Our museum lab wants a small tracked robot for harmless duels in front of visitors. We'll build about ten a year ourselves, always in matching pairs. Each robot carries an infrared beacon so that its rival can find it, and an upright pin on top. Whoever touches the other's pin wins, and the robot that is touched stops. How it gets at the pin is yours to work out, from whichever side it meets the rival. It should look like a little hunter with a face, and people should be able to see its electronics at work.

It runs on smooth indoor floors. It has to pick up the rival from 1.5 m, do at least 0.25 m/s, turn on the spot, and notice obstacles. It will still hit skirting boards at full speed, so reckon with 70 N on each front wheel. Children will grab it by the head, and it will be set down hard. Apart from the pin and whatever reaches for the rival's, it must fit a 240 x 190 x 240 mm compartment (length, width, height) in our travel case, and weigh no more than 2.5 kg.

Electrics are 12 V, and a charge must last three hours of duelling. A flat battery must be swappable with a screwdriver, without disturbing anything on top. The robots sit on charge unattended between duel days, from the 19 V adapters we already own (5.5 x 2.1 mm plug), so forgetting one must do no harm. Our nine-way serial lead has to plug in with the robot closed up. Cost matters in the ordinary way: middle of the road, no expensive tooling for ten robots, but it has to survive a season.

---

**Reaching a pin from any side**

The first question is how to touch the rival. A powered arm needs a third motor and has to be aimed. The robot must turn on the spot anyway, so I let the drive do the work: a fixed wire tail stands up behind the body, and a spin sweeps it through a full circle.

It has to strike before the bodies jam. The robot spins about a point some 110 mm behind its nose. With the nose against a rival's rear, the rival's pin is about 110 + 146 = 256 mm from that point. At the height of the pin's upper end, my tail sweeps at roughly 290 to 330 mm, so it gets there first. It is 1 mm spring wire, with a second wire as a stay.

The pin is 0.8 mm stainless spring wire inside a bronze ring, with 2.6 mm of air all round. As a plain cantilever struck 157 mm above its foot, it closes the ring with about 0.1 N, so a light brush counts. Pin and ring post are each clamped against a brass insert in an insulating base, since plastic in a clamped contact creeps.

**The battery decides the chassis**

Three hours from 4 Ah allows 1.33 A. Two motors at their rated 0.4 A, 0.15 A for the logic and 0.03 A for the beacon make 0.98 A, so 4 Ah is enough.

A sealed lead-acid block of that size weighs about 1.6 kg. With 1.17 kg for everything else, that breaks the 2.5 kg limit. Lithium is lighter, but I don't want it charging unattended in a museum. I take ten NiMH C cells, six below and four above: 79 x 101 x 49 mm and 830 g. A diode and 22 ohms feed them (19 − 0.5 − 14.2) / 22 = 0.2 A, a twentieth of their capacity, which cells rated for permanent trickle charging tolerate.

The pack lies low in the tub, right where the middle wheels' axles would cross. Those four wheels therefore run on stub axles. Only the front axle, ahead of the pack, goes right across. The pack drops out through a floor hatch with four screws, so nothing above is touched.

**Turning on the spot**

The tracks are bought rubber belts, 23 mm wide and 139 mm apart. They are 418 mm long at rest and 433 mm on the wheels, so their own stretch replaces a tensioner. I expect about 11 N in each run, to be tested.

The sprocket axis sits 7 mm above the road wheels'. The final gear is 10.85 mm in radius, and at road-wheel height it would cut through the tub's floor. Raising it also shortens the track on the ground to 99 mm, which helps in a spin. With a friction of 0.78 and 19.6 N of weight, the scrubbing moment is 0.78 x 19.6 x 99 / 4 = 378 N mm. Over the 139 mm gauge that is 2.7 N a track, or 0.06 N m at the 22.4 mm pitch radius. With an estimated 0.04 N m of running drag, each sprocket needs 0.10 N m.

A 370-size motor gives 3.5 mN m at 7,200 rpm. Three spur stages (42/9, 42/12, 42/12) make 57.2:1, and at 0.9 a stage they deliver 0.146 N m. The sprocket turns at 126 rpm and moves 12 stretched pitches of 11.7 mm a turn, which is 0.295 m/s. A motor with an in-line gearhead would be simpler, but at about 55 mm each, two don't fit the 104 mm between the tub's walls. My gear case puts the motor beside the output shaft, with its can pointing inward.

If a track jams, the driver's 0.94 A limit allows 0.37 N m. That puts 35 N on a final-gear tooth, which meets its pinion over 4 mm, and 35 / (4 x 0.5) x 4 for form and notch is 70 MPa. Acetal would yield, so that gear is steel. The earlier wheels see at most about half that stress and stay acetal. The 4 mm output shaft runs in two bronze bushes 20 mm apart. With belt tension and jam pull together, 38.5 N at 10.8 mm bends it to 66 MPa. The sprocket's nylon on the shaft's flat is the weakest link, at 3 x 370 / (1.73² x 11.8) = 31 MPa along the flat's edge. Sintered PA12 yields at about 45 MPa, so it stands a single jam; repeated ones are to be tested.

At the skirting board, 70 N and the belt's 2 x 11 N act together at the wheel's middle, 10.8 mm outside the tub's boss. On a 3 mm axle that is 92 x 10.8 / 2.65 = 375 MPa. I use drawn C45 there, with no groove to weaken it; pressed caps hold the wheels.

**A face that can see**

Two fixed infrared receivers, 71 mm apart, tell left from right without a scanning motor. I build them into a pair of binoculars, which is also the face. Each receiver sits well inside its lens's 110 mm focus, which widens the field, and 3 mm below the axis, so that it looks upward to the rival's beacon. The robot's own beacon flashes close behind the head, so the eyecups are closed and painted: dyed nylon lets infrared through. A separate module in the open nose looks for obstacles with two angled emitters and one receiver.

Three boards stand on brass columns, since one board of the same area and width would be more than 400 mm long. The middle one has a tongue that carries the serial socket to a window in the cover.

**Making ten**

No mould pays at this volume. Tub, wheels, gear cases and head are sintered PA12, which gives me bosses, ribs and a recessed control panel in one piece; a folded metal tub would need all of those added. Fits for pins, bushes and axles are cut after printing. Deck and cover brackets are 1.5 mm aluminium, lasered and bent. The cover is clear PETG formed over one simple tool, so it has 3 degrees of draft. A clear PET strip under the roof spreads the pull when a child lifts the robot by its head. The M3 screws through the PETG have a nylon patch, because liquid thread-locker crazes it. Shafts are turned and gears hobbed.

**Putting it together**

Controls, gearboxes, wheels and tracks go into the tub, then the obstacle module, deck and boards. Head, pin switch and beacon are built onto the cover on the bench. Their leads have loops of slack, so the cover can be laid beside the robot while plugged in. Bumper and tail follow, and the battery comes last, from below. The pin switch and charging leads have smaller plugs than their neighbours, because a swap there would put 12 V or more where it does harm.

**Against the brief**

- Size: met, 213 x 169 x 216 mm over tracks, deck, hub caps and beacon lamp.
- Mass: met, about 2.0 kg.
- 12 V and three hours: met, about 4 h at rated motor current.
- Speed: met, 0.295 m/s at rated load.
- Turning on the spot: torque met, 0.146 against 0.10 N m. The spin is timed, with no encoders, so it needs tuning on the real floor.
- 70 N on a front wheel: the axle holds, at 375 MPa against a yield of 500 MPa or more for drawn C45; the printed wheel's disc and the tub's boss are to be tested.
- Finding the rival at 1.5 m, noticing obstacles: to be tested.
- Reaching the pin from every side: missed until the drive round the rival is programmed. The tail is long enough, but from straight behind, the rival's own tail stands in its way. The beacon looks the same from all round, so after each spin the program must turn back to the beacon, back away and drive a quarter of the way round the rival before the next. To be tested in a duel, also for the robot's own pin, which a spin from behind brings close to the rival's tail.
- Stopping when touched: to be tested, since the contact only signals the controller, whose program must halt the motors.
- Lifting by the head, hard set-downs: to be tested.
- Battery swap: met, though the robot must be held on its side, since its tail would bend if it lay flat on a table.
- Serial lead, adapter plug: met, with a 36 x 20 mm window for the nine-way plug and a 5.5 x 2.1 mm socket in the rear recess.
- Unattended charging: open until the battery's order line asks for cells rated for a permanent 0.2 A, which it doesn't yet. The circuit charges with the power switch on or off. The charging lead joins the pack's side of the switch; beyond it, a robot left on would drain its pack instead. The socket's break contact cuts the robot's supply while an adapter is plugged in, since logic and beacon alone would take 0.15 + 0.03 = 0.18 of the 0.2 A.
- Face and visible electronics: met.
- Harmless duels: missed until the bare ends of pin and tail are covered.
- Cost: not costed; the cover's forming tool is the only large one.
- Surviving a season: not shown. Before release, an endurance run must tell how long tracks, motor brushes and gears last.

Some trade-offs remain. A full charge takes about 4 x 1.4 / 0.2 = 28 hours, so it suits rest days and not a single night. Even three hours of duelling take 2.94 x 1.4 / 0.2 = 21 hours to put back. Duel days in a row therefore stay open: please tell me whether you have them, as each robot would then need a spare pack and a charger for it outside the robot. The centre of mass is only some 25 mm ahead of the last loaded wheel, so the controller must ramp the speed gently or the robot rocks back onto its sprockets. Taking the cover off means removing bumper and tail first. The motor and start-button plugs can still be swapped, and so can those of the two eyes, which shows at the first run. And pin and tail end in bare wire, 336 and 400 mm above the floor, so children's faces must be kept back during a duel. Each end needs a soft ball too wide to enter an eye; its size has to be worked out, and the pin tested for false touches under the added weight.

The model that follows doesn't have the soft balls yet, its battery's order line doesn't yet ask for cells rated for permanent charging, and the drive round the rival is still to be programmed. Please don't release any robot until all three are in and the tests named above are passed.

design.py (build123d, millimetres) builds the pieces and their assembly, and ends with product, the parts list, where each made piece names the folder of its shop programs. Its other words: bodies: what moves as one, the first standing still; joins: how the copies of a body hold; joints: a tree, each at 0 in the pose drawn; stops: copies that meet at the end of a range; couples: gears, screws, belts and cables; rolls: how it runs on the floor; cables: drawn only; order: each copy with the way it comes from, and how far; show: about six seconds of the product at work; along: threaded on before the wire is fixed; limbs: a latch, tab or flap that bends as part of its piece; yearly: how many are made in a year; spec: the ratings, loads, sizes and flows of such a product; drives: what moves each axis. Part 1 of 3:

FILE: design.py
"""A tracked robot that finds its rival's infrared beacon and strikes the rival's pin with its tail.

It drives toward -y; +x is its left side.
"""

import functools
import math

from build123d import *


LEFT, RIGHT = 1, -1
SIDES = (LEFT, RIGHT)

# Running gear
AXLE_Z, AXLE_D = 27, 3
FRONT_Y, ROAD_YS = -73, (-21, 26)
SPROCKET_Y, SPROCKET_Z = 73, 34
WHEEL_R, WHEEL_W, WHEEL_WALL, WHEEL_BORE = 21.5, 21, 1.5, 3.3
WHEEL_DISC_R, WHEEL_RIBS, HUB_D = 14, 16, 8
WHEEL_DISC_T, HUB_BLEND = 3, 3  # the disc alone carries the rims, which overhang it
GROOVE_W, GROOVE_R = 5, 16.5  # guides the track's teeth
SPROCKET_TEETH = 12
TRACK_X, TRACK_W, TRACK_WEB, TRACK_BARS = 69.5, 23, 1.8, 37
BAR_D, CLEAT_W, CLEAT_L, CLEAT_GROOVE, KNUCKLE_PIN_D = 4.6, 16, 3, 0.5, 2
# The track is 418 long at rest and 433 on the wheels. Each run pulls with 11 N, and with 6 N if it is 1.3% long; 4 N keep it taut as it slips on the floor
TRACK_PITCH, TRACK_BITE = 11.3, 0.2
TRACK_R = WHEEL_R - TRACK_BITE
TRACK_H = AXLE_Z - TRACK_R
WINDOW_X, WINDOW, NOTCH_L, NOTCH_DEPTH = 5.5, 3, 3, 2
TOOTH_W, TOOTH_H, TOOTH_BASE, TOOTH_TIP = 4, 4, 5, 2.2
WHEEL_FACE_X = TRACK_X + WHEEL_W / 2
CAP_D, CAP_H, CAP_LOBES, CAP_LOBE_D, CAP_PLAY = 11, 4, 8, 2.8, 0.3
CAP_STEM_D, CAP_STEM_L, CAP_BORE = 5.6, 3, 2.95
AXLE_END_X, KNURL_L, SHAFT_CHAMFER = 82.5, 5, 0.3
CAP_DEPTH = CAP_STEM_L + AXLE_END_X - WHEEL_FACE_X - CAP_PLAY
STUB_START_X = 46
SHAFT_CLIP, CLIP_T, CLIP_GROOVE_W = (3.2, 7), 0.6, 0.65  # DIN 6799: groove and outside

# Tub
TUB_X, TUB_FRONT, TUB_REAR, TUB_BOTTOM, TUB_TOP, TUB_WALL = 54, -89, 111, 18, 63, 2
FLOOR_Z = TUB_BOTTOM + TUB_WALL
LIP_X, LIP_T = 61, 1.6  # the taut track's cleats pass 2 under the lip's end
SCALLOP_X, SCALLOP_W, SCALLOP_DEPTH = 26, 24, 11
AXLE_BOSS_D, AXLE_BOSS_X = 8, 58.7
SADDLE_W, SADDLE_R, SADDLE_RISE, GUSSET, GUSSET_T = 11, 7, 3.5, 5, 2
CORNER_HOLE, CORNER_HOLE_D = (43, -81), 2
BOSS_D, PILOT_29, PILOT_22 = 7, 2.3, 1.75
FRONT_SCREW, REAR_SCREW = (53.5, -46), (48.5, 105.5)  # a driver reaches them past the boards
DECK_SCREWS = [(side * x, y) for x, y in (FRONT_SCREW, REAR_SCREW) for side in SIDES]
SENSOR_POST_Y = -66
RUNNER_W, RUNNER_DROP, RUNNER_YS = 5, 8, (-20, 20, 70, 104)  # under the floor, they bridge the gaps in the sides against knocks and the tracks' pull
# The controls sit in a recess of the rear wall, deeper than the toggle is long; its lever goes down for off
PANEL_Z, RECESS_W, RECESS_H, RECESS_DEPTH, RECESS_CORNER = 46, 58, 30, 15, 4
PANEL_Y = TUB_REAR - RECESS_DEPTH
TOGGLE_X, BUTTON_X, JACK_X = -18, 18, 0

# Gearboxes; places are seen from outside the left one, from the sprocket's axis
MODULE, PROFILE_SHIFT, BACKLASH = 0.5, 0.3, 0.06
MOTOR_TEETH, PINION_TEETH, GEAR_TEETH = 9, 12, 42
STAGE_ANGLES = (60, 165, 205)
CASE_X, CASE_PLATE, CASE_WALL, CASE_DEPTH, CHEEK_T = 36, 2.5, 1.6, 15.5, 2.5
CASE_FRONT, CASE_REAR, CASE_TOP = -31, 21, 29
CASE_BOTTOM = FLOOR_Z - SPROCKET_Z
CASE_SCREWS = ((-27.5, -10.5), (17.5, -10.5), (-27.5, 25.5), (17.5, 25.5))
CASE_FEET, FOOT_OUT, FOOT_H = (-26, 16), -5, 9
LID_SCREW, LID_T, LID_ARM_Y, LID_ARM_W = 14, 1.6, -2, 7
LID_SLOT_X, LID_SLOT_L, LID_SLOT_W = -10, 36, 14
GEAR_W, FINAL_W, GEAR_PLAY = 3, 4.5, 0.5
PINION_W, PINION_HUB_D, PINION_BORE, GEAR_BORE = 5, 4.55, 2.03, 4.5
PIN_D, PIN_L, PIN_PRESS, PIN_SEAT, PIN_LEAD_IN = 2, 18, 1.97, 2.1, 0.7  # ISO 2338, pressed into the case; the cheek slides over them
CASE_DOWELS, DOWEL_L, DOWEL_SEAT = ((-19, 26), (17.5, -3)), 8, 2.03  # ISO 2338; they set the cheek's bush in line with the case's
DOWEL_Z = CASE_DEPTH + CHEEK_T - DOWEL_L
MOTOR_PINION_W, MOTOR_PINION_BORE, MOTOR_SCREW_SINK = 4, 2.03, 0.5
SHAFT_D, SHAFT_START, SHAFT_FLAT, FLAT_L, FINAL_BORE = 4, -4.5, 1, 12, 3.98
BUSH_D, BUSH_L, BUSH_SEAT, FLANGE_D, FLANGE_T = 7, 5, 6.97, 9, 1  # flanged bushes, shut in by the clip and the sprocket
MOTOR_D, MOTOR_L, MOTOR_BOSS_D, MOTOR_SHAFT_L, MOTOR_HOLES, MOTOR_TABS = 24.4, 30.8, 6.4, 8, 17, 18  # 370 can motor
TOP_SPEED, PITCH_R = 300, WHEEL_R + TRACK_WEB / 2
FIRST_Z = CASE_PLATE + GEAR_PLAY
SECOND_Z = FIRST_Z + GEAR_W + GEAR_PLAY
FINAL_Z = CASE_DEPTH - GEAR_PLAY - FINAL_W
SHAFT_SHOULDER = WHEEL_FACE_X - CAP_STEM_L - CASE_X
CHEEK_NOSE = AXLE_BOSS_X - CASE_X - CASE_DEPTH - FLANGE_T
CASE_NOSE, END_PLAY, MOTOR_SEAT = CASE_PLATE - BUSH_L + FLANGE_T, 0.3, MOTOR_BOSS_D + 0.1
PIN_FEET = (CASE_PLATE, SECOND_Z - END_PLAY)  # the tops of the first and the second pin's seat in the case
PIN_BOSSES = [CASE_DEPTH - z - GEAR_W - PINION_W - END_PLAY for z in (FIRST_Z, SECOND_Z)]
SHAFT_GROOVE = CASE_NOSE - FLANGE_T - END_PLAY - CLIP_GROOVE_W

# Battery: ten C cells, six below and four above
CELL_D, PACK_L, PACK_FRONT = 26.4, 101, -62
PACK_H = CELL_D * (1 + math.sin(math.radians(60)))
PAD_W, PAD_L, PAD_T = 36, 80, 3
PACK_PLAY, PACK_PLUG_Y, PACK_PLUG_Z, PACK_PLUG = 0.6, -5, 52, (5.2, 20, 10.2)  # XT30
# The pack drops out through a hatch in the floor
HATCH_X, HATCH_T, HATCH_PLAY, LEDGE_H, STOP_H = 51, 3, 0.4, 3.5, 12
HATCH_YS = (PACK_FRONT - PACK_PLAY, PACK_FRONT + PACK_L + PACK_PLAY)
HATCH_SCREWS = [(side * 45, y) for side in SIDES for y in (-40, 13)]
INSERT_D, INSERT_L = 4, 6

# Deck, bumper and cover
SHEET_T, BEND_R = 1.5, 1.5
DECK_X, DECK_FRONT, DECK_REAR, DECK_Z = 63.5, -95, 113, 71.5
DECK_TOP = DECK_Z + SHEET_T
BUMPER_L, BUMPER_LEG, BUMPER_Y, BUMPER_CORNER = 145, 20, -97, 4
BUMPER_Z = DECK_Z - SHEET_T
BUMPER_SCREW_X, COVER_SCREW_Z, COVER_SCREW_Y = 26, 85.5, 96
STRIP_L, STRIP_H = 64, 10
COVER_X, COVER_FRONT, COVER_REAR, ROOF_Z = 58, -92, 111, 163
# The mean wall; the roof may come out up to 2.8 thick, which its screws allow for
COVER_T, COVER_DRAFT, COVER_CORNERS, COVER_EDGE = 1.3, 3, (16, 10), 6
RIM_GAP, WALL_PLAY = 0.3, 0.1  # for the scatter of trimming and forming
UPSTAND_W, UPSTAND_TOP, RELIEF_W = 70, 91, 2
BRACKET_FRONT, BRACKET_L, BRACKET_FOOT, BRACKET_TOP = 70, 31, 16, 95
BRACKET_SCREW_X, BRACKET_SCREW_YS = 44, (75, 88)
CLEAR_M3, COVER_HOLE, CLINCH_HOLE = 3.4, 4, 4.2
REAR_GROMMETS, NOSE_GROMMET = ((0, 80), (-22, 80)), (33, -65)
# Bore and hole. The round grommets pass a two-way plug, the oval one a five-way plug of 14.8 x 5.7
LARGE_GROMMET, GROMMET, GROMMET_STRAIGHT, GROMMET_LIP = (10, 13), (7, 10), 11, 1.2
PORT_X, PORT_W, PORT_H, PORT_CORNER = -22, 36, 20, 4  # window for the serial plug

# Board stack
BOARD_T, BOARD_W, BOARD_FRONT, BOARD_REAR, BOARD_CORNER, BOARD_HOLE = 1.6, 101, -72, 70, 6, 3.2
POST_X, POST_YS, POST_AF, POST_LENGTHS, STUD_L = 44.5, (-65.5, 63.5), 5, (5, 20, 35, 10), 5
POST_ZS = [DECK_TOP + sum(POST_LENGTHS[:k]) + k * BOARD_T for k in range(4)]
DRIVER_Z, INTERFACE_Z, CONTROLLER_Z = (z - BOARD_T for z in POST_ZS[1:])
POSTS = [(side * POST_X, y) for side in SIDES for y in POST_YS]
BUS_X, BUS_WAYS, RIBBON_PITCH, RIBBON_T = -9, 40, 1.27, 1  # IEC 60603-13 headers
HEADER_W, HEADER_H, HEADER_DEPTH, PLUG_W, PLUG_H, PLUG_GRIP = 58.4, 8.8, 9, 55.4, 6, 0.03
RIBBON_Y, RIBBON_BULGE = -76, -87.5
SOCKET_PITCH, SOCKET_H = 2.5, 9.8  # JST XH with its plug
SMALL_PITCH, SMALL_H = 2, 8  # JST PH with its plug, so that the charging lead and the pin switch's fit none of the sockets beside their own
DRIVER_SOCKETS = {"supply": (33, -58), "left motor": (14, 63), "right motor": (0, 63), "start": (-14, 63), "charge": (-28, 63)}
CONTROLLER_SOCKETS = {"obstacle": (31, -57), "left eye": (41, -46), "right eye": (41, -34), "beacon": (41, -22), "pin": (41, -10)}
REGULATOR_HOLE = (-28, -12)  # under its tab
TONGUE_W, TONGUE_END, TONGUE_CORNER = 36, 92, 2  # carries the serial socket, so that its plug stands 25 out of the cover
PORT_Y, PORT_BOLTS = TONGUE_END - 9.1, 25  # IEC 60807-3, nine ways

# Obstacle module; places are seen from the front, from the board's centre
SENSOR_X, SENSOR_Y, SENSOR_Z, SENSOR_W, SENSOR_H = 7, -75, 47, 58, 31
BAFFLE_W, BAFFLE_H, BAFFLE_DEPTH = 13, 13, 9
SENSOR_HOLES = ((-15, 12), (14, 12))
SENSOR_POSTS = [(SENSOR_X + u, SENSOR_POST_Y) for u, _ in SENSOR_HOLES]
EMITTER_TILT, EMITTER_ROLL = 11, 27  # each beam of 20 degrees looks 10 to its side and 5 up, off the floor
TRIMMERS, EMITTERS, RECEIVER, SENSOR_SOCKET = ((-14, -1.5), (-14, -10.3)), ((-5.5, 3.5), (18, 3.5)), (6, 1.5), (19.5, -8)

# Head; stations run back from the front of the lens rings
HEAD_Y, HEAD_Z, EYE_X = -98, 186, 35.5
RING_L, RING_R, RING_FRONT_R, RING_BORE_R = 12, 21.5, 20, 16.5
BARREL = ((12, 21.3), (18, 21.6), (40, 21.8), (68, 20), (86, 16.8))
BARREL_WALL, SPIGOT_R, SPIGOT_START = 2.6, 18.8, 7
LENS_D, LENS_Y, LENS_EDGE, LENS_CROWN = 32, 7, 1.5, 2.1  # f 110
GRIP_START, GRIP_END, GRIP_T, GRIP_INNER_X = 18, 68, 1.2, 8
GRIP_PROUD, GRIP_BORDER, SEAM_W, SEAM_DEPTH = 0.3, 3, 0.7, 0.4
DOT_ROWS, DOT_START, DOT_PITCH, DOTS, DOT_D = (71, 61, 51, 41), 32, 5.5, 6, 1.8
CUP_START, CUP_END, CUP_R, CUP_WALL = 86, 110, 16, 1.6
# The receiver lies 45 behind its lens and 3 below the axis. Its field is 14 degrees to each side, 17 up and 10 down,
# so both eyes hold a rival's beacon dead ahead until it is 110 from the lenses
EYE_BOARD_D, EYE_BOARD_Y, EYE_DROP = 16, 55.5, 3
STEM_R, STEM_WALL, STEM_PLAY, STEM_GUIDE, STEM_KEY = 12.4, 1.2, 0.15, 10, 2  # the eyecup's stem carries the eye board
LIGHT_STOPS = ((22, 13), (38, 11))  # station and bore radius of the ribs that catch stray light
EYE_PADS, EYE_LEGS, LEAD_HOLE, PAD_PITCH = (0, 4.9), (0, -5), 5, 3.6
HINGE_Z, HINGE_START, HINGE_END, HINGE_R, HINGE_REAR_R = 9, 28, 75, 9, 11
WING_TOP, WING_TIP, WING_BOTTOM, WING_RIB = 17, 12, -2, (8, 14, 8)
HINGE_CAP_D, HINGE_CAP_T = 15, 2.5
FOCUS_L, FOCUS_RIBS = 22, 14
PEDESTAL_W, HEAD_SCREWS = 10, (46, 68)

# Beacon, pin switch and tail
BEACON_Y, BEACON_D, BEACON_POST_X, BEACON_POST_L = 67, 44, 16.5, 40
BEACON_Z = ROOF_Z + BEACON_POST_L
BEACON_LEDS, LED_R, LED_RISE = 8, 14, 7.5
LED_PITCH, LAMPS, BEACON_PADS = 2.54, ((-6.5, 3.5), (-5, -6)), (0, 18.5)
PIN_Y, PIN_WIRE, PIN_TOP, PIN_LEAN, PIN_SCREW_Y = 4, 0.8, 336, 19, -8
RING_POST_Y, RING_POST_D, RING_Z, RING_THREAD_L, POST_THREAD_L = 14, 6, 205, 9, 7
# Pin and post are each locked, with a solder tag, against a brass insert of one insulating base, so no plastic lies in the joint
BASE_W, BASE_T, BASE_INSERT_L, SWITCH_YS, TAG_ANGLE = 12, 3.8, 4, (PIN_SCREW_Y, RING_POST_Y), 40
CONTACT_R, EYELET_R, RING_STROKE = 3.4, 2.1, 157  # two strokes leave a gap narrower than the pin
TAIL_WIRE, TAIL_FORK = 1, (170, 210)
# The robot spins about y = 10. The whip then sweeps 300 to 330 at the height of the rival's pin, which is 250 off when the bodies touch
TAIL_BOW, WHIP = (26, 130, 148), ((29, 255, 275), (54, 330, 317), (53, 343, 352), (-15, 335, 416), (-41, 332, 400))
TAIL_FOOT_Y, TAIL_FOOT_DROP, TAIL_FOOT_HOLE = 67, 6.5, 2
ROOF_HOLES, ROOF_HOLE_D = ((17, 28), (EYE_X, 36), (-EYE_X, 36)), 12  # deburred; they pass a three-way plug of 9.8 x 5.7
DOUBLER_T, DOUBLER_W = 2, 20  # a clear strip under the roof takes a knock on head, ring post or beacon
WASHER_T = 0.5
TAG_Z = ROOF_Z + BASE_INSERT_L
SWITCH_Z = TAG_Z + WASHER_T
RING_POST_L = RING_Z - SWITCH_Z

ON_END = (Align.CENTER, Align.CENTER, Align.MIN)
CUT = Mode.SUBTRACT
X, Y, Z = Vector(1, 0, 0), Vector(0, 1, 0), Vector(0, 0, 1)


def block(xs, ys, zs, mode=Mode.ADD):
    """A box between two values on each axis."""
    with Locations(tuple(sum(pair) / 2 for pair in (xs, ys, zs))):
        Box(*(abs(b - a) for a, b in (xs, ys, zs)), mode=mode)


def rod(d, start, way, length, mode=Mode.ADD):
    """A boss or a hole that runs from start along way."""
    with Locations(Plane(start, z_dir=way)):
        Cylinder(d / 2, length, align=ON_END, mode=mode)


def lead_in(d, mouth, way, size=0.4):
    """The chamfer at the mouth of a hole that runs along way."""
    with Locations(Plane(mouth, z_dir=way)):
        Cone(d / 2 + size, d / 2, size, align=ON_END, mode=CUT)


def half_section(points, plane=Plane.XZ):
    """A sketch through (radius, height) points, to revolve."""
    with BuildSketch(plane, mode=Mode.PRIVATE) as section:
        with BuildLine():
            Polyline(*points, close=True)
        make_face()
    return section.sketch


def polar(r, angle, centre=(0, 0)):
    return centre[0] + r * math.cos(math.radians(angle)), centre[1] + r * math.sin(math.radians(angle))


def bent_path(corners):
    """Straights and arcs through (point, bend radius) corners: (start, end) or (start, middle, end) each."""
    points = [Vector(p) for p, _ in corners]
    runs, at = [], points[0]
    for before, corner, after, (_, r) in zip(points, points[1:], points[2:], corners[1:]):
        come, go = (corner - before).normalized(), (after - corner).normalized()
        half = math.radians(come.get_angle(go)) / 2
        start, end = corner - come * r * math.tan(half), corner + go * r * math.tan(half)
        if (start - at).length > 1e-4:
            runs.append((at, start))
        runs.append((start, corner + (go - come).normalized() * r * (1 / math.cos(half) - 1), end))
        at = end
    return runs + [(at, points[-1])]


def path_wire(runs):
    return Wire([Edge.make_line(*run) if len(run) == 2 else Edge.make_three_point_arc(*run) for run in runs])


# ---------------------------------------------------------------- tracks and wheels

def track_path(offset):
    """The loop that lies offset outside the track's inner face, in the side view. It starts at the top of the sprocket's wrap."""
    front, road, rear = Vector(FRONT_Y, AXLE_Z), Vector(ROAD_YS[1], AXLE_Z), Vector(SPROCKET_Y, SPROCKET_Z)
    rise, slope = (math.degrees(math.atan2(rear.Y - wheel.Y, rear.X - wheel.X)) for wheel in (road, front))
    arc = lambda centre, a, b: tuple(centre + Vector(*polar(TRACK_R + offset, angle)) for angle in (a, (a + b) / 2, b))
    arcs = [arc(rear, 90 + slope, rise - 90), arc(road, rise - 90, -90), arc(front, 270, 90 + slope)]
    return path_wire([run for one, following in zip(arcs, arcs[1:] + arcs[:1]) for run in (one, (one[-1], following[0]))])


def bar_places(phase=0.0):
    """Where the bars sit on the track's inner face, X along the track and Y outward. One bar lies right behind the sprocket."""
    neutral = track_path(TRACK_WEB / 2)
    wrap = Vector(neutral @ 0) - Vector(SPROCKET_Y, SPROCKET_Z)
    first = wrap.length * math.atan2(wrap.Y, wrap.X) / neutral.length
    spots = [(first + (k + phase) / TRACK_BARS) % 1 for k in range(TRACK_BARS)]
    return [Location(neutral @ u, math.degrees(math.atan2((neutral % u).Y, (neutral % u).X))) * Pos(0, -TRACK_WEB / 2) for u in spots]


def make_track():
    bars, between, knuckle = bar_places(), bar_places(0.5), TRACK_H - 0.8 - BAR_D / 2
    with BuildPart() as track:
        with BuildSketch():
            add(Face(track_path(TRACK_WEB), [track_path(0)]))
            with Locations(*(place * Pos(0, knuckle) for place in bars)):
                Circle(BAR_D / 2)
        extrude(amount=TRACK_W / 2, both=True)
        with BuildSketch():
            with Locations(*(place * Pos(0, TRACK_H - CLEAT_L / 2) for place in bars)):
                Rectangle(CLEAT_L, CLEAT_L)
            with Locations(*(place * Pos(side * CLEAT_GROOVE, TRACK_H) for place in bars for side in SIDES)):
                Rectangle(CLEAT_GROOVE, 2 * SEAM_DEPTH, mode=CUT)
        extrude(amount=CLEAT_W / 2, both=True)
        with BuildSketch():
            with Locations(*bars):
                Polygon((-TOOTH_TIP / 2, -TOOTH_H), (TOOTH_TIP / 2, -TOOTH_H), (TOOTH_BASE / 2, 0.3), (-TOOTH_BASE / 2, 0.3), align=None)
        extrude(amount=TOOTH_W / 2, both=True)
        with Locations(*(place * Pos(0, TRACK_WEB / 2, side * TRACK_W / 2) for place in between for side in SIDES)):
            Box(NOTCH_L, 2 * TRACK_WEB, 2 * NOTCH_DEPTH, mode=CUT)
        with Locations(*(place * Pos(0, TRACK_WEB / 2, side * WINDOW_X) for place in between for side in SIDES)):
            Box(WINDOW, 2 * TRACK_WEB, WINDOW, mode=CUT)
        with Locations(*(place * Pos(0, knuckle, side * TRACK_W / 2) for place in bars for side in SIDES)):
            Cylinder(KNUCKLE_PIN_D / 2, 2 * SEAM_DEPTH, mode=CUT)
    return track.part


@functools.cache
def wheel_blank():
    """Two rims with a groove between them, open at the back. The outer face is z = 0."""
    w, t, rim = WHEEL_W, WHEEL_WALL, WHEEL_R - WHEEL_WALL
    near, far = (w - GROOVE_W) / 2, (w + GROOVE_W) / 2
    with BuildPart() as blank:
        revolve(half_section([
            (0, 0), (WHEEL_DISC_R, 0), (WHEEL_DISC_R, t - near), (rim, t - near), (rim, 0), (WHEEL_R - 0.4, 0), (WHEEL_R, -0.4),
            (WHEEL_R, -near), (GROOVE_R, -near), (GROOVE_R, -far), (WHEEL_R, -far), (WHEEL_R, 0.4 - w), (WHEEL_R - 0.4, -w), (rim, -w),
            (rim, -far - t), (GROOVE_R - t, -far - t), (GROOVE_R - t, -near), (WHEEL_DISC_R - t, -near), (WHEEL_DISC_R - t, -WHEEL_DISC_T),
            (HUB_D / 2 + HUB_BLEND, -WHEEL_DISC_T), (HUB_D / 2, -WHEEL_DISC_T - HUB_BLEND), (HUB_D / 2, -w), (0, -w)]), Axis.Z)
        with BuildSketch(Plane.XY.offset(-near)):
            with PolarLocations((WHEEL_DISC_R + rim) / 2, WHEEL_RIBS):
                Rectangle(rim - WHEEL_DISC_R + t, 2)
        extrude(amount=near - 0.4)
        rod(CAP_STEM_D + 0.8, (0, 0, 0), -Z, CAP_STEM_L, CUT)
    return blank.part


def make_road_wheel():
    with BuildPart() as wheel:
        add(wheel_blank())
        rod(WHEEL_BORE, (0, 0, 0), -Z, WHEEL_W, CUT)
        lead_in(WHEEL_BORE, (0, 0, -WHEEL_W), Z)
    return wheel.part


def make_sprocket():
    play, root = 0.5, GROOVE_R - WHEEL_R + 0.2
    with BuildPart() as sprocket:
        add(wheel_blank())
        with BuildSketch(Plane.XY.offset(-WHEEL_W / 2)):
            Circle(WHEEL_R - play)
            Circle(GROOVE_R - 0.5, mode=CUT)
            with PolarLocations(WHEEL_R, SPROCKET_TEETH):
                Polygon((0, TOOTH_BASE / 2 + play), (root, TOOTH_TIP / 2 + play), (root, -TOOTH_TIP / 2 - play),
                        (0, -TOOTH_BASE / 2 - play), align=None, mode=CUT)
        extrude(amount=GROOVE_W / 2, both=True)
        rod(SHAFT_D + 0.2, (0, 0, 0), -Z, WHEEL_W, CUT)
        block((-2, 2), (SHAFT_FLAT + 0.1, 2.5), (-CAP_STEM_L - FLAT_L + 0.2, -CAP_STEM_L))  # bears on the shaft's flat
        lead_in(SHAFT_D + 0.2, (0, 0, -WHEEL_W), Z)
    return sprocket.part


def make_hub_cap():
    """z = 0 is the back of the lobed head."""
    with BuildPart() as cap:
        with BuildSketch():
            Circle(CAP_D / 2 - CAP_LOBE_D / 2)
            with PolarLocations(CAP_D / 2 - CAP_LOBE_D / 2, CAP_LOBES):
                Circle(CAP_LOBE_D / 2)
        extrude(amount=CAP_H - 0.8)
        with Locations((0, 0, CAP_H - 0.8)):
            with PolarLocations(CAP_D / 2 - CAP_LOBE_D / 2, CAP_LOBES):
                Cone(1.2, 0.7, 0.8, align=ON_END)
            Cone(2.4, 1.8, 0.8, align=ON_END)
        rod(CAP_STEM_D, (0, 0, 0), -Z, CAP_STEM_L)
        rod(CAP_BORE, (0, 0, -CAP_STEM_L), Z, CAP_DEPTH, CUT)
        lead_in(CAP_BORE, (0, 0, -CAP_STEM_L), Z, 0.3)
    return cap.part


def plain_bar(d, start, end):
    with BuildPart(mode=Mode.PRIVATE) as bar:
        rod(d, (0, 0, start), Z, end - start)
        chamfer(bar.edges().filter_by(GeomType.CIRCLE), SHAFT_CHAMFER)
    return bar.part


def clip_groove(clip, near, far):
    root, outside = clip
    revolve(half_section([(root / 2, near), (outside / 2, near), (outside / 2, far), (root / 2, far)]), Axis.Z, mode=CUT)


def make_front_axle():
    with BuildPart() as axle:
        add(plain_bar(AXLE_D, -AXLE_END_X, AXLE_END_X))
    return axle.part


def make_stub_axle():
    """Knurled at both ends, for the tub's boss and the cap"""
    with BuildPart() as axle:
        add(plain_bar(AXLE_D, 0, AXLE_END_X - STUB_START_X))
    return axle.part


# ---------------------------------------------------------------- tub

def make_tub():
    inner, gap = TUB_X - TUB_WALL, (SPROCKET_Y + CASE_FRONT - 0.3, SPROCKET_Y + CASE_REAR + 0.3)
    pack_x, pack_rear = 1.5 * CELL_D + PACK_PLAY, HATCH_YS[1]
    with BuildPart() as tub:
        block((-TUB_X, TUB_X), (TUB_FRONT, TUB_REAR), (TUB_BOTTOM, TUB_TOP))
        fillet(tub.edges().filter_by(Axis.X).group_by(Axis.Y)[-1].sort_by(Axis.Z)[0], 6)
        block((-LIP_X, LIP_X), (TUB_FRONT, TUB_REAR), (TUB_TOP - LIP_T, TUB_TOP))
        with BuildSketch(Plane.YZ) as room:
            with Locations((TUB_REAR - TUB_WALL, FLOOR_Z)):
                Rectangle(TUB_REAR - TUB_FRONT, TUB_TOP, align=(Align.MAX, Align.MIN))
            fillet(room.vertices().group_by(Axis.X)[-1].sort_by(Axis.Y)[0], 4)
        extrude(amount=inner, both=True, mode=CUT)
        block((-LIP_X, LIP_X), gap, (FLOOR_Z, TUB_TOP), CUT)  # the gearboxes close the sides here
        with BuildSketch(Plane.XY.offset(TUB_BOTTOM)):
            with Locations(*((side * SCALLOP_X, TUB_FRONT) for side in SIDES)):
                RectangleRounded(SCALLOP_W, 2 * SCALLOP_DEPTH, 6)
            with Locations(*((side * CORNER_HOLE[0], CORNER_HOLE[1]) for side in SIDES)):
                Circle(CORNER_HOLE_D / 2)
        extrude(amount=TUB_WALL, mode=CUT)
        # The hatch's opening, its ledges and the bosses for its inserts
        block((-HATCH_X, HATCH_X), HATCH_YS, (TUB_BOTTOM, FLOOR_Z), CUT)
        for side in SIDES:
            block((side * pack_x, side * inner), (HATCH_YS[0] - 2, pack_rear + TUB_WALL), (FLOOR_Z, FLOOR_Z + LEDGE_H))
        for x, y in HATCH_SCREWS:
            rod(2 * INSERT_D + 1, (x, y, FLOOR_Z), Z, INSERT_L + 3)
            rod(INSERT_D, (x, y, FLOOR_Z), Z, INSERT_L + 1.5, CUT)
        with BuildSketch(*(Plane.YZ.offset(side * (HATCH_X + RUNNER_W / 2)) for side in SIDES)):
            belly = zip(RUNNER_YS, (TUB_BOTTOM, TUB_BOTTOM - RUNNER_DROP, TUB_BOTTOM - RUNNER_DROP, TUB_BOTTOM))
            Polygon(*belly, (RUNNER_YS[-1], FLOOR_Z), (RUNNER_YS[0], FLOOR_Z), align=None)
        extrude(amount=RUNNER_W / 2, both=True)
        # Axle bosses, and the saddle under the front axle's middle
        for side in SIDES:
            rod(AXLE_BOSS_D, (side * inner, FRONT_Y, AXLE_Z), X * side, AXLE_BOSS_X - inner)
            for y in ROAD_YS:
                rod(AXLE_BOSS_D, (side * (STUB_START_X - 2), y, AXLE_Z), X * side, AXLE_BOSS_X - STUB_START_X + 2)
                block((side * pack_x, side * inner), (y - 1, y + 1), (FLOOR_Z, AXLE_Z + 10))  # rib that also locates the battery
                rod(CAP_BORE, (side * STUB_START_X, y, AXLE_Z), X * side, AXLE_BOSS_X, CUT)
                lead_in(CAP_BORE, (side * AXLE_BOSS_X, y, AXLE_Z), X * -side)
        with BuildSketch(Plane.YZ):
            with Locations((FRONT_Y, FLOOR_Z + SADDLE_RISE)):
                Circle(SADDLE_R)
                Rectangle(2 * SADDLE_R, SADDLE_RISE, align=(Align.CENTER, Align.MAX))
            with Locations((FRONT_Y, FLOOR_Z)):
                Rectangle(2 * SADDLE_R, SADDLE_R, align=(Align.CENTER, Align.MAX), mode=CUT)
        extrude(amount=SADDLE_W / 2, both=True)
        with BuildSketch(Plane.XZ.offset(AXLE_D - FRONT_Y)):
            with Locations((0, FLOOR_Z)):
                Trapezoid(SADDLE_W + 2 * GUSSET, GUSSET, 45, align=(Align.CENTER, Align.MIN))
        extrude(amount=GUSSET_T)
        rod(WHEEL_BORE, (-LIP_X, FRONT_Y, AXLE_Z), X, 2 * LIP_X, CUT)
        for side in SIDES:
            lead_in(WHEEL_BORE, (side * AXLE_BOSS_X, FRONT_Y, AXLE_Z), X * -side)
        # Posts for the deck and the obstacle module, and the battery's stops, which tie the sides together
        for x, y in DECK_SCREWS:
            foot = FLOOR_Z - 1 if y > 0 else TUB_TOP - 2 * TUB_WALL
            rod(BOSS_D + 0.6, (x, y, foot), Z, DECK_Z - foot)
            rod(PILOT_29, (x, y, DECK_Z), -Z, 10, CUT)
        for u, v in SENSOR_HOLES:
            rod(BOSS_D - 0.4, (SENSOR_X + u, SENSOR_POST_Y, FLOOR_Z), Z, DECK_Z - FLOOR_Z)
            rod(PILOT_29, (SENSOR_X + u, SENSOR_POST_Y, DECK_Z), -Z, 10, CUT)
            rod(5, (SENSOR_X + u, SENSOR_Y, SENSOR_Z + v), Y, SENSOR_POST_Y - SENSOR_Y)
            rod(PILOT_22, (SENSOR_X + u, SENSOR_Y, SENSOR_Z + v), Y, 6.5, CUT)
        for y, way in zip(HATCH_YS, (-1, 1)):
            block((-inner, inner), (y, y + way * TUB_WALL), (FLOOR_Z, FLOOR_Z + STOP_H))
        # The recess for the controls, their holes and those for the gearboxes' screws
        for wall, mode in ((TUB_WALL, Mode.ADD), (0, CUT)):
            with BuildSketch(Plane.XZ.offset(-TUB_REAR)):
                with Locations((0, PANEL_Z)):
                    RectangleRounded(RECESS_W + 2 * wall, RECESS_H + 2 * wall, RECESS_CORNER + wall)
            extrude(amount=RECESS_DEPTH + wall, mode=mode)
        for x, y in gearbox_feet():
            rod(3.2, (x, y, TUB_BOTTOM), Z, TUB_WALL, CUT)
        for x, d in ((TOGGLE_X, 6.3), (BUTTON_X, 7.3), (JACK_X, 8.3)):
            rod(d, (x, PANEL_Y, PANEL_Z), -Y, TUB_WALL, CUT)
    return tub.part


def make_hatch():
    """Carries the battery; z = 0 is its top"""
    front, rear = HATCH_YS
    with BuildPart() as hatch:
        with BuildSketch():
            with Locations((0, (front + rear) / 2)):
                RectangleRounded(2 * (HATCH_X - HATCH_PLAY), rear - front - 2 * HATCH_PLAY, 2)
        extrude(amount=-HATCH_T)
        chamfer(hatch.edges().group_by(Axis.Z)[0], 0.8)
        for x, y in HATCH_SCREWS:
            rod(CLEAR_M3 + 0.2, (x, y, 0), -Z, HATCH_T, CUT)
    return hatch.part



def gear_centres(hand=LEFT):
    """Output shaft, second pin, first pin and motor."""
    centres = [(0, 0)]
    for angle, teeth in zip(STAGE_ANGLES, (PINION_TEETH, PINION_TEETH, MOTOR_TEETH)):
        centres.append(polar(MODULE * (GEAR_TEETH + teeth) / 2, angle, centres[-1]))
    return [(hand * u, v) for u, v in centres]


def motor_screws(hand=LEFT):
    return [(hand * u, v) for u, v in (polar(side * MOTOR_HOLES / 2, STAGE_ANGLES[2] + 90, gear_centres()[3]) for side in SIDES)]


def gearbox_feet():
    return [(side * (CASE_X + FOOT_OUT), SPROCKET_Y + u) for side in SIDES for u in CASE_FEET]


def gear_outline(teeth, shift):
    """Involute teeth of 20 degrees, one of them on +X."""
    alpha, pitch = math.radians(20), MODULE * teeth / 2
    base, tip, root = pitch * math.cos(alpha), pitch + MODULE * (1 + shift), pitch - MODULE * (1.25 - shift)
    involute = lambda r: math.tan(a := math.acos(min(base / r, 1))) - a
    thickness = MODULE * (math.pi / 2 + 2 * shift * math.tan(alpha)) - BACKLASH
    half = lambda r: math.degrees(thickness / (2 * pitch) + involute(pitch) - involute(r))
    low = max(base, root)
    radii, runs = (low, (low + tip) / 2, tip), []
    for k in range(teeth):
        a, step = 360 * k / teeth, 360 / teeth
        rise, fall = [polar(r, a - half(r)) for r in radii], [polar(r, a + half(r)) for r in radii[::-1]]
        gap = [polar(root, a + half(low)), polar(root, a + step - half(low))]
        runs += [rise, (rise[-1], fall[0]), fall]
        runs += [(fall[-1], gap[0]), gap, (gap[1], polar(low, a + step - half(low)))] if low > root else [gap]
    return Face(path_wire(runs))


def spur_gear(teeth, shift, width, bore):
    with BuildPart() as gear:
        extrude(gear_outline(teeth, shift), width, dir=Z)
        rod(bore, (0, 0, 0), Z, width, CUT)
    return gear.part


def make_motor_pinion():
    return spur_gear(MOTOR_TEETH, PROFILE_SHIFT, MOTOR_PINION_W, MOTOR_PINION_BORE)


def make_gear_wheel():
    return spur_gear(GEAR_TEETH, -PROFILE_SHIFT, GEAR_W, GEAR_BORE)


def make_final_gear():
    return spur_gear(GEAR_TEETH, -PROFILE_SHIFT, FINAL_W, FINAL_BORE)


def make_pinion():
    """Its knurled hub is pressed into a gear wheel."""
    with BuildPart() as pinion:
        rod(PINION_HUB_D, (0, 0, 0), Z, GEAR_W)
        chamfer(pinion.edges().sort_by(Axis.Z)[0], SHAFT_CHAMFER)
        extrude(Pos(Z=GEAR_W) * gear_outline(PINION_TEETH, PROFILE_SHIFT), PINION_W, dir=Z)
        rod(PINION_BORE, (0, 0, 0), Z, GEAR_W + PINION_W, CUT)
    return pinion.part


def make_output_shaft():
    """Knurled under the final gear and the cap; the flat drives the sprocket."""
    with BuildPart() as shaft:
        add(plain_bar(SHAFT_D, SHAFT_START, SHAFT_SHOULDER))
        add(plain_bar(AXLE_D, SHAFT_SHOULDER - 1, AXLE_END_X - CASE_X))
        block((-2, 2), (SHAFT_FLAT, SHAFT_D), (SHAFT_SHOULDER - FLAT_L, AXLE_END_X - CASE_X), CUT)
        clip_groove(SHAFT_CLIP, SHAFT_GROOVE, SHAFT_GROOVE + CLIP_GROOVE_W)
    return shaft.part


def gear_case(hand):
    """The motor's face is z = 0, and the gears lie above it."""
    out, second, first, motor = gear_centres(hand)
    ends, w = (hand * CASE_FRONT, hand * CASE_REAR), CASE_WALL
    with BuildPart() as case:
        block(ends, (CASE_BOTTOM, CASE_TOP), (0, CASE_DEPTH))
        block((ends[0] + hand * w, ends[1] - hand * w), (CASE_BOTTOM + w, CASE_TOP - w), (CASE_PLATE, CASE_DEPTH), CUT)
        for u, v in CASE_SCREWS:
            rod(5.4, (hand * u, v, 0), Z, CASE_DEPTH)
            rod(PILOT_22, (hand * u, v, CASE_DEPTH), -Z, 8.5, CUT)
        for u, v in CASE_DOWELS:
            rod(5.4, (hand * u, v, DOWEL_Z), Z, CASE_DEPTH - DOWEL_Z)
            rod(PIN_PRESS, (hand * u, v, DOWEL_Z), Z, DOWEL_L, CUT)
            lead_in(PIN_PRESS, (hand * u, v, CASE_DEPTH), -Z, SHAFT_CHAMFER)
        for u in CASE_FEET:
            block((hand * u - 4, hand * u + 4), (CASE_BOTTOM, CASE_BOTTOM + FOOT_H), (FOOT_OUT - 4, 0))
            rod(PILOT_29, (hand * u, CASE_BOTTOM, FOOT_OUT), Y, FOOT_H, CUT)
        block((hand * LID_SCREW - 3, hand * LID_SCREW + 3), (CASE_TOP - 7, CASE_TOP), (FOOT_OUT - 3, 0))
        rod(PILOT_22, (hand * LID_SCREW, CASE_TOP, FOOT_OUT), -Y, 7, CUT)
        rod(BUSH_D + 4, (*out, 0), -Z, -CASE_NOSE)
        rod(4.6, (*second, 0), Z, PIN_FEET[1])
        rod(MOTOR_SEAT, (*motor, 0), Z, CASE_PLATE, CUT)
        for u, v in motor_screws(hand):
            rod(CLEAR_M3, (u, v, 0), Z, CASE_PLATE, CUT)
            rod(6.2, (u, v, CASE_PLATE), -Z, MOTOR_SCREW_SINK, CUT)
        rod(BUSH_SEAT, (*out, CASE_PLATE), -Z, BUSH_L, CUT)
        lead_in(BUSH_SEAT, (*out, CASE_NOSE), Z)
        for centre, top in zip((first, second), PIN_FEET):
            rod(PIN_PRESS, (*centre, 0), Z, top, CUT)
            lead_in(PIN_PRESS, (*centre, top), -Z, SHAFT_CHAMFER)
    return case.part


def gear_cheek(hand):
    """The face toward the gears is z = 0."""
    out, second, first, _ = gear_centres(hand)
    with BuildPart() as cheek:
        block((hand * CASE_FRONT, hand * CASE_REAR), (CASE_BOTTOM, CASE_TOP), (0, CHEEK_T))
        rod(BUSH_D + 4, (*out, 0), Z, CHEEK_NOSE)
        for centre, boss in zip((first, second), PIN_BOSSES):
            rod(4.6, (*centre, 0), -Z, boss)
            rod(PIN_SEAT, (*centre, -boss), Z, boss + CHEEK_T, CUT)
            lead_in(PIN_SEAT, (*centre, -boss), Z, PIN_LEAD_IN)
        for u, v in CASE_DOWELS:
            rod(DOWEL_SEAT, (hand * u, v, 0), Z, CHEEK_T, CUT)
            lead_in(DOWEL_SEAT, (hand * u, v, 0), Z)
        for u, v in CASE_SCREWS:
            rod(2.6, (hand * u, v, 0), Z, CHEEK_T, CUT)
        rod(BUSH_SEAT, (*out, 0), Z, CHEEK_NOSE, CUT)
        lead_in(BUSH_SEAT, (*out, CHEEK_NOSE), -Z)
    return cheek.part


def make_gear_case_left():
    return gear_case(LEFT)


def make_gear_case_right():
    return gear_case(RIGHT)


def make_gear_cheek_left():
    return gear_cheek(LEFT)


def make_gear_cheek_right():
    return gear_cheek(RIGHT)


def make_gearbox_lid():
    """Its origin is on its underside, over the sprockets' axis. The two arms lie on the tub's rim."""
    with BuildPart() as lid:
        block((-TUB_X, TUB_X), (CASE_FRONT, CASE_REAR), (0, LID_T))
        for side in SIDES:
            block((side * (TUB_X - LID_ARM_W), side * TUB_X), (LID_ARM_Y - SPROCKET_Y, CASE_FRONT), (0, LID_T))
            rod(2.4, (side * (CASE_X + FOOT_OUT), LID_SCREW, 0), Z, LID_T, CUT)
        with BuildSketch():  # way for the leads
            with Locations((LID_SLOT_X, REAR_GROMMETS[0][1] - SPROCKET_Y - 2)):
                SlotOverall(LID_SLOT_L, LID_SLOT_W)
        extrude(amount=LID_T, mode=CUT)
    return lid.part


# ---------------------------------------------------------------- deck, bumper and cover

DRAFT = math.tan(math.radians(COVER_DRAFT))
UPSTAND_Y = round(COVER_FRONT + COVER_T + DRAFT * (UPSTAND_TOP - DECK_TOP) + 0.01, 2)
BEND_OUTSIDE = BEND_R + SHEET_T
# The brackets lean with the cover's wall. SIDE_X is that wall's inside at the screws, and SIDE_RISE the screws' place along the upright.
SIDE_X = COVER_X - COVER_T - DRAFT * (COVER_SCREW_Z - DECK_TOP) - 0.01
LEAN_COS, LEAN_SIN = polar(1, COVER_DRAFT)
SIDE_RISE = (COVER_SCREW_Z - DECK_TOP - BEND_OUTSIDE * (1 + LEAN_SIN)) / LEAN_COS
BRACKET_X = SIDE_X + BEND_OUTSIDE * (1 - LEAN_COS) + SIDE_RISE * LEAN_SIN


def side_wall(side):
    """The inside of the cover's wall at its rear screw, with z pointing out."""
    return Plane((side * SIDE_X, COVER_SCREW_Y, COVER_SCREW_Z), x_dir=Y * side, z_dir=(side * LEAN_COS, 0, LEAN_SIN))


def on_wall(side, y, up, out):
    return side_wall(side).from_local_coords((side * (y - COVER_SCREW_Y), up, out))


def bent_leg(plane, height, lean=0):
    """The section of a flange bent up from a sheet that lies on z = 0; its bend reaches 0, and the sheet lies on the plus side."""
    centre = (BEND_OUTSIDE, BEND_OUTSIDE)
    with BuildSketch(plane, mode=Mode.PRIVATE) as leg:
        with Locations(centre):
            Circle(BEND_OUTSIDE)
            Circle(BEND_R, mode=CUT)
        Polygon(centre, *(polar(2 * BEND_OUTSIDE, angle, centre) for angle in (180 - lean, 225, 270)), align=None, mode=Mode.INTERSECT)
        with Locations(Location(centre, -lean) * Pos(-BEND_OUTSIDE, 0)):
            Rectangle(SHEET_T, height - BEND_OUTSIDE, align=Align.MIN)
    return leg.sketch


def deck_holes():
    bolts = [(side * BRACKET_SCREW_X, y) for side in SIDES for y in BRACKET_SCREW_YS]
    return [(*at, CLEAR_M3) for at in (*DECK_SCREWS, *SENSOR_POSTS, *POSTS, *bolts)] + [(*at, LARGE_GROMMET[1]) for at in REAR_GROMMETS]


def deck_plan():
    root = UPSTAND_Y + BEND_R + SHEET_T
    with BuildSketch(mode=Mode.PRIVATE) as plan:
        with Locations((0, (DECK_FRONT + DECK_REAR) / 2)):
            RectangleRounded(2 * DECK_X, DECK_REAR - DECK_FRONT, 2)
        with Locations((0, root)):
            Rectangle(UPSTAND_W + 2 * RELIEF_W, 20, align=(Align.CENTER, Align.MAX), mode=CUT)
        with Locations(*((side * (UPSTAND_W + RELIEF_W) / 2, root) for side in SIDES)):
            Circle(RELIEF_W / 2, mode=CUT)
        for x, y, d in deck_holes():
            with Locations((x, y)):
                Circle(d / 2, mode=CUT)
        with Locations(NOSE_GROMMET):
            SlotCenterToCenter(GROMMET_STRAIGHT, GROMMET[1], rotation=90, mode=CUT)
    return plan.sketch


def make_deck():
    with BuildPart() as deck:
        extrude(deck_plan(), SHEET_T)
        extrude(bent_leg(Plane((0, UPSTAND_Y, 0), x_dir=Y, z_dir=X), UPSTAND_TOP - DECK_Z), UPSTAND_W / 2, both=True)
        for side in SIDES:
            rod(CLINCH_HOLE, (side * BUMPER_SCREW_X, UPSTAND_Y, COVER_SCREW_Z - DECK_Z), Y, SHEET_T, CUT)
    return deck.part


def cover_bracket(hand):
    """Its origin is under the front end of the bend's outside."""
    wall = side_wall(hand)
    with BuildPart() as bracket:
        block((-hand * BEND_OUTSIDE, -hand * BRACKET_FOOT), (0, BRACKET_L), (0, SHEET_T))
        extrude(bent_leg(Plane((0, 0, 0), x_dir=X * -hand, z_dir=Y * hand), BRACKET_TOP - DECK_TOP, COVER_DRAFT), BRACKET_L, dir=Y)
        for y in BRACKET_SCREW_YS:
            rod(CLEAR_M3, (hand * (BRACKET_SCREW_X - BRACKET_X), y - BRACKET_FRONT, 0), Z, SHEET_T, CUT)
        rod(CLINCH_HOLE, wall.origin + wall.z_dir - Vector(hand * BRACKET_X, BRACKET_FRONT, DECK_TOP), -wall.z_dir, SHEET_T + 2, CUT)
    return bracket.part


def make_cover_bracket_left():
    return cover_bracket(LEFT)


def make_cover_bracket_right():
    return cover_bracket(RIGHT)


def make_bumper():
    """Aluminium angle; its origin is the middle of its outer corner."""
    with BuildPart() as bumper:
        with BuildSketch(Plane.YZ):
            Rectangle(BUMPER_LEG, SHEET_T, align=Align.MIN)
            Rectangle(SHEET_T, BUMPER_LEG, align=Align.MIN)
        extrude(amount=BUMPER_L / 2, both=True)
        fillet(bumper.edges().filter_by(Axis.Y).group_by(Axis.Z)[-1], BUMPER_CORNER)
        fillet(bumper.edges().filter_by(Axis.Z).group_by(Axis.Y)[-1], BUMPER_CORNER)
        for side in SIDES:
            rod(CLEAR_M3, (side * BUMPER_SCREW_X, 0, COVER_SCREW_Z - BUMPER_Z), Y, SHEET_T, CUT)
    return bumper.part


def make_bumper_strip():
    """Fills the wedge between bumper and cover; its origin is on the bumper's back, at the screws' height."""
    thick = lambda z: COVER_FRONT + DRAFT * (COVER_SCREW_Z + z - DECK_TOP) - BUMPER_Y - SHEET_T - WALL_PLAY
    top = BUMPER_Z + BUMPER_LEG - COVER_SCREW_Z
    with BuildPart() as strip:
        with BuildSketch(Plane.YZ):
            Polygon((0, top - STRIP_H), (thick(top - STRIP_H), top - STRIP_H), (thick(top), top), (0, top), align=None)
        extrude(amount=STRIP_L / 2, both=True)
        for side in SIDES:
            rod(CLEAR_M3, (side * BUMPER_SCREW_X, 0, 0), Y, 10, CUT)
    return strip.part


def cover_body(inset, below=0):
    """The cover's outside, less inset all round; z = 0 is the deck's top."""
    grow = DRAFT * below - inset
    with BuildPart(mode=Mode.PRIVATE) as body:
        with BuildSketch(Plane.XY.offset(-below)) as plan:
            with Locations((0, (COVER_FRONT + COVER_REAR) / 2)):
                Rectangle(2 * (COVER_X + grow), COVER_REAR - COVER_FRONT + 2 * grow)
            for end, r in zip((0, -1), COVER_CORNERS):
                fillet(plan.vertices().group_by(Axis.Y)[end], r + grow)
        extrude(amount=ROOF_Z - DECK_TOP - inset + below, taper=COVER_DRAFT)
        fillet(body.edges().group_by(Axis.Z)[-1], COVER_EDGE - inset)
    return body.part


ROOF_SCREWS = [*((0, HEAD_Y + y) for y in HEAD_SCREWS), *((0, y) for y in SWITCH_YS), *((side * BEACON_POST_X, BEACON_Y) for side in SIDES)]
PORT_Z = INTERFACE_Z + BOARD_T + 6.3


def cover_holes():
    """A point outside, the way in, and the size of each."""
    roof = [(at, CLEAR_M3) for at in ROOF_SCREWS] + [(at, ROOF_HOLE_D) for at in ROOF_HOLES]
    holes = [(Vector(*at, ROOF_Z), -Z, d) for at, d in roof]
    for side in SIDES:
        inward = -side_wall(side).z_dir
        holes += [(Vector(side * BUMPER_SCREW_X, COVER_FRONT, COVER_SCREW_Z), Y, COVER_HOLE), (on_wall(side, COVER_SCREW_Y, 0, 2), inward, COVER_HOLE),
                  (on_wall(side, TAIL_FOOT_Y, -TAIL_FOOT_DROP, 2), inward, TAIL_FOOT_HOLE)]
    return [(point - Z * DECK_TOP, way, d) for point, way, d in holes]


def make_roof_doubler():
    front, arm = ROOF_SCREWS[0][1] - DOUBLER_W / 2, BEACON_POST_X + DOUBLER_W / 2
    with BuildPart() as doubler:
        with BuildSketch() as plan:
            with Locations((0, front)):
                Rectangle(DOUBLER_W, BEACON_Y - front, align=(Align.CENTER, Align.MIN))
            with Locations((0, BEACON_Y)):
                Rectangle(2 * arm, DOUBLER_W)
            fillet(plan.vertices(), 5)
            with Locations(*ROOF_SCREWS):
                Circle(CLEAR_M3 / 2, mode=CUT)
        extrude(amount=DOUBLER_T)
    return doubler.part


def make_cover():
    with BuildPart() as cover:
        add(cover_body(0))
        add(cover_body(COVER_T), mode=CUT)
        split(bisect_by=Plane.XY.offset(RIM_GAP))
        for point, way, d in cover_holes():
            rod(d, point, way, 5, CUT)
        with BuildSketch(Plane.XZ.offset(-COVER_REAR)):
            with Locations((PORT_X, PORT_Z - DECK_TOP)):
                RectangleRounded(PORT_W, PORT_H, PORT_CORNER)
        extrude(amount=6, mode=CUT)
    return cover.part


def make_battery_pad():
    with BuildPart() as pad:
        with BuildSketch():
            RectangleRounded(PAD_W, PAD_L, 3)
        extrude(amount=PAD_T)
    return pad.part

def make_baffle():
    """A hood round the obstacle receiver, open to the front; its origin is on the board."""
    with BuildPart() as baffle:
        block((-BAFFLE_W / 2, BAFFLE_W / 2), (-BAFFLE_H / 2, BAFFLE_H / 2), (0, BAFFLE_DEPTH))
        block((1 - BAFFLE_W / 2, BAFFLE_W / 2 - 1), (1 - BAFFLE_H / 2, BAFFLE_H / 2 - 1), (0, BAFFLE_DEPTH), CUT)
    return baffle.part


# ---------------------------------------------------------------- head; each piece's z runs back along its tube or hinge

def barrel(less=0.0):
    """A tube's outer body, less so much all round."""
    rows = [(r - less, z) for z, r in BARREL]
    with BuildPart(mode=Mode.PRIVATE) as body:
        with BuildSketch(Plane((0, 0, 0), x_dir=-X, z_dir=Y)):
            with BuildLine():
                Spline(*rows)
                Polyline(rows[-1], (0, rows[-1][1]), (0, rows[0][1]), rows[0])
            make_face()
        revolve(axis=Axis.Z)
    return body.part


def grip_patch(grow=0.0):
    """What a grip covers, seen from above: the outer side of its tube, with a hollow inner edge round the bridge."""
    start, end, inner = GRIP_START - grow, GRIP_END + grow, -GRIP_INNER_X - grow
    with BuildSketch(Plane.XZ, mode=Mode.PRIVATE) as patch:
        with BuildLine():
            Polyline((inner + 1, end), (30 + grow, end), (30 + grow, start), (inner - 3, start))
            ThreePointArc((inner - 3, start), (inner + 5, start + 0.55 * (end - start)), (inner + 1, end))
        make_face()
    return extrude(patch.sketch, 30, both=True, mode=Mode.PRIVATE)


@functools.cache
def eye_tube():
    with BuildPart(mode=Mode.PRIVATE) as tube:
        add(barrel())
        add((grip_patch(0.2) - barrel(GRIP_T)), mode=CUT)
        rod(2 * SPIGOT_R, (0, 0, SPIGOT_START), Z, RING_L - SPIGOT_START)
        chamfer(tube.edges().sort_by(Axis.Z)[0], 0.4)
    return tube.part


def tube_room():
    """The lens's seat, two light stops, and the guide for the eyecup's stem."""
    seat, guide, wide = LENS_Y + LENS_EDGE, STEM_R + STEM_PLAY, BARREL[1][1] - BARREL_WALL
    stops = [point for z, r in LIGHT_STOPS for point in ((wide, z), (r, z), (r, z + 1), (wide, z + 1))]
    return half_section([
        (0, 0), (LENS_D / 2 + 0.15, 0), (LENS_D / 2 + 0.15, seat), (LENS_D / 2 - 1, seat), (LENS_D / 2 - 1, seat + 2), (wide, BARREL[1][0]), *stops,
        (BARREL[3][1] - BARREL_WALL, BARREL[3][0]), (guide, CUP_START - STEM_GUIDE), (guide, CUP_START - 0.5), (guide + 0.5, CUP_START), (0, CUP_START)])


def stem_key(x, play=0.0, mode=Mode.ADD):
    """Clocks the eyecup, so that its board lies low"""
    half = STEM_KEY / 2 + play
    block((x - half, x + half), (0.5 - STEM_R, -STEM_R - half), (CUP_START - STEM_GUIDE / 2 - play, CUP_START), mode)


def make_binocular_body():
    """Both tubes and their bridge, matt black inside. Y points down, so that z runs back."""
    foot = HEAD_Z - ROOF_Z
    hump = ((HINGE_START, HINGE_R), (46, HINGE_R + 1.2), (62, HINGE_REAR_R), (HINGE_END, HINGE_REAR_R))
    with BuildPart() as body:
        with BuildSketch(Plane.XY.offset(HINGE_START + 1)):  # wings
            with BuildLine():
                ThreePointArc((-EYE_X + 9, -WING_TIP), (0, -WING_TOP), (EYE_X - 9, -WING_TIP))
                Polyline((EYE_X - 9, -WING_TIP), (EYE_X - 9, 6), (EYE_X - 19, 6))
                ThreePointArc((EYE_X - 19, 6), (0, WING_BOTTOM), (-EYE_X + 19, 6))
                Polyline((-EYE_X + 19, 6), (-EYE_X + 9, 6), (-EYE_X + 9, -WING_TIP))
            make_face()
        extrude(amount=HINGE_END - HINGE_START - 2)
        fillet(body.edges().filter_by(GeomType.CIRCLE).group_by(Axis.Y)[0], 1.2)
        with BuildSketch(Plane.XZ.offset(HINGE_Z)):  # hinge barrel, swelling toward the focus wheel
            with BuildLine():
                rows = [(r, z) for z, r in hump]
                Spline(*rows)
                Polyline(rows[-1], (0, HINGE_END), (0, HINGE_START), rows[0])
            make_face()
        revolve(axis=Axis((0, -HINGE_Z, 0), Z))
        with BuildSketch(Plane.YZ):  # seam along its crown
            with BuildLine():
                rows = [(SEAM_DEPTH - HINGE_Z - r, z) for z, r in hump]
                Spline(*rows)
                Polyline(rows[-1], (-foot, HINGE_END), (-foot, HINGE_START), rows[0])
            make_face()
        extrude(amount=SEAM_W / 2, both=True, mode=CUT)
        for side in SIDES:  # ribs beside the hinge cap
            block((side * WING_RIB[0], side * WING_RIB[1]), (-WING_RIB[2] - 0.5, 0.5 - WING_RIB[2]), (HINGE_START + 0.3, HINGE_START + 2))
        with BuildSketch(Plane.XZ.offset(-foot)):  # pedestal
            with Locations((0, sum(HEAD_SCREWS) / 2)):
                SlotCenterToCenter(HEAD_SCREWS[1] - HEAD_SCREWS[0], PEDESTAL_W, rotation=90)
        extrude(amount=foot + 4)
        add([Pos(EYE_X, 0) * eye_tube(), Pos(-EYE_X, 0) * Rot(Z=180) * eye_tube()])
        for side in SIDES:
            revolve(Pos(side * EYE_X, 0) * tube_room(), Axis((side * EYE_X, 0, 0), Z), mode=CUT)
            stem_key(side * EYE_X, STEM_PLAY, CUT)
        for z in HEAD_SCREWS:
            rod(PILOT_29, (0, foot, z), -Y, 11.5, CUT)
        rod(PILOT_22, (0, -HINGE_Z, HINGE_START), Z, 7, CUT)
        rod(PILOT_29, (0, -HINGE_Z, HINGE_END), -Z, 8, CUT)
    return body.part


def make_grip():
    with BuildPart() as grip:
        add((barrel(-GRIP_PROUD) - barrel(GRIP_T - 0.05)) & grip_patch())
        add(grip_patch(-GRIP_BORDER) - grip_patch(-GRIP_BORDER - SEAM_W) - barrel(SEAM_DEPTH - GRIP_PROUD), mode=CUT)
        dots = [(side * angle, DOT_START + k * DOT_PITCH) for side in SIDES for angle in DOT_ROWS for k in range(DOTS)]
        with Locations(*(Plane((*polar(BARREL[2][1] - 0.2 - 0.002 * (z - 36) ** 2, a), z), z_dir=(*polar(1, a), 0)) for a, z in dots)):
            Cone(DOT_D / 2, DOT_D / 4, 1.1, align=ON_END)
    return grip.part


def make_lens_ring():
    ribs = [(r, z) for k in range(4) for r, z in ((RING_BORE_R - 0.4 * k, 1 + 1.4 * k), (RING_BORE_R - 0.4 * k, 2.4 + 1.4 * k))]
    with BuildPart() as ring:
        with BuildSketch(Plane.XZ):
            with BuildLine():
                Polyline((RING_FRONT_R - 1.5, 0), (RING_BORE_R + 1, 0), *ribs[:-1], (ribs[-1][0], LENS_Y), (SPIGOT_R + 0.1, LENS_Y),
                         (SPIGOT_R + 0.1, RING_L), (RING_R, RING_L))
                ThreePointArc((RING_R, RING_L), (RING_R - 0.4, RING_L / 2), (RING_FRONT_R + 0.2, 1.5))
                RadiusArc((RING_FRONT_R + 0.2, 1.5), (RING_FRONT_R - 1.5, 0), 1.8)
            make_face()
        revolve(axis=Axis.Z)
    return ring.part
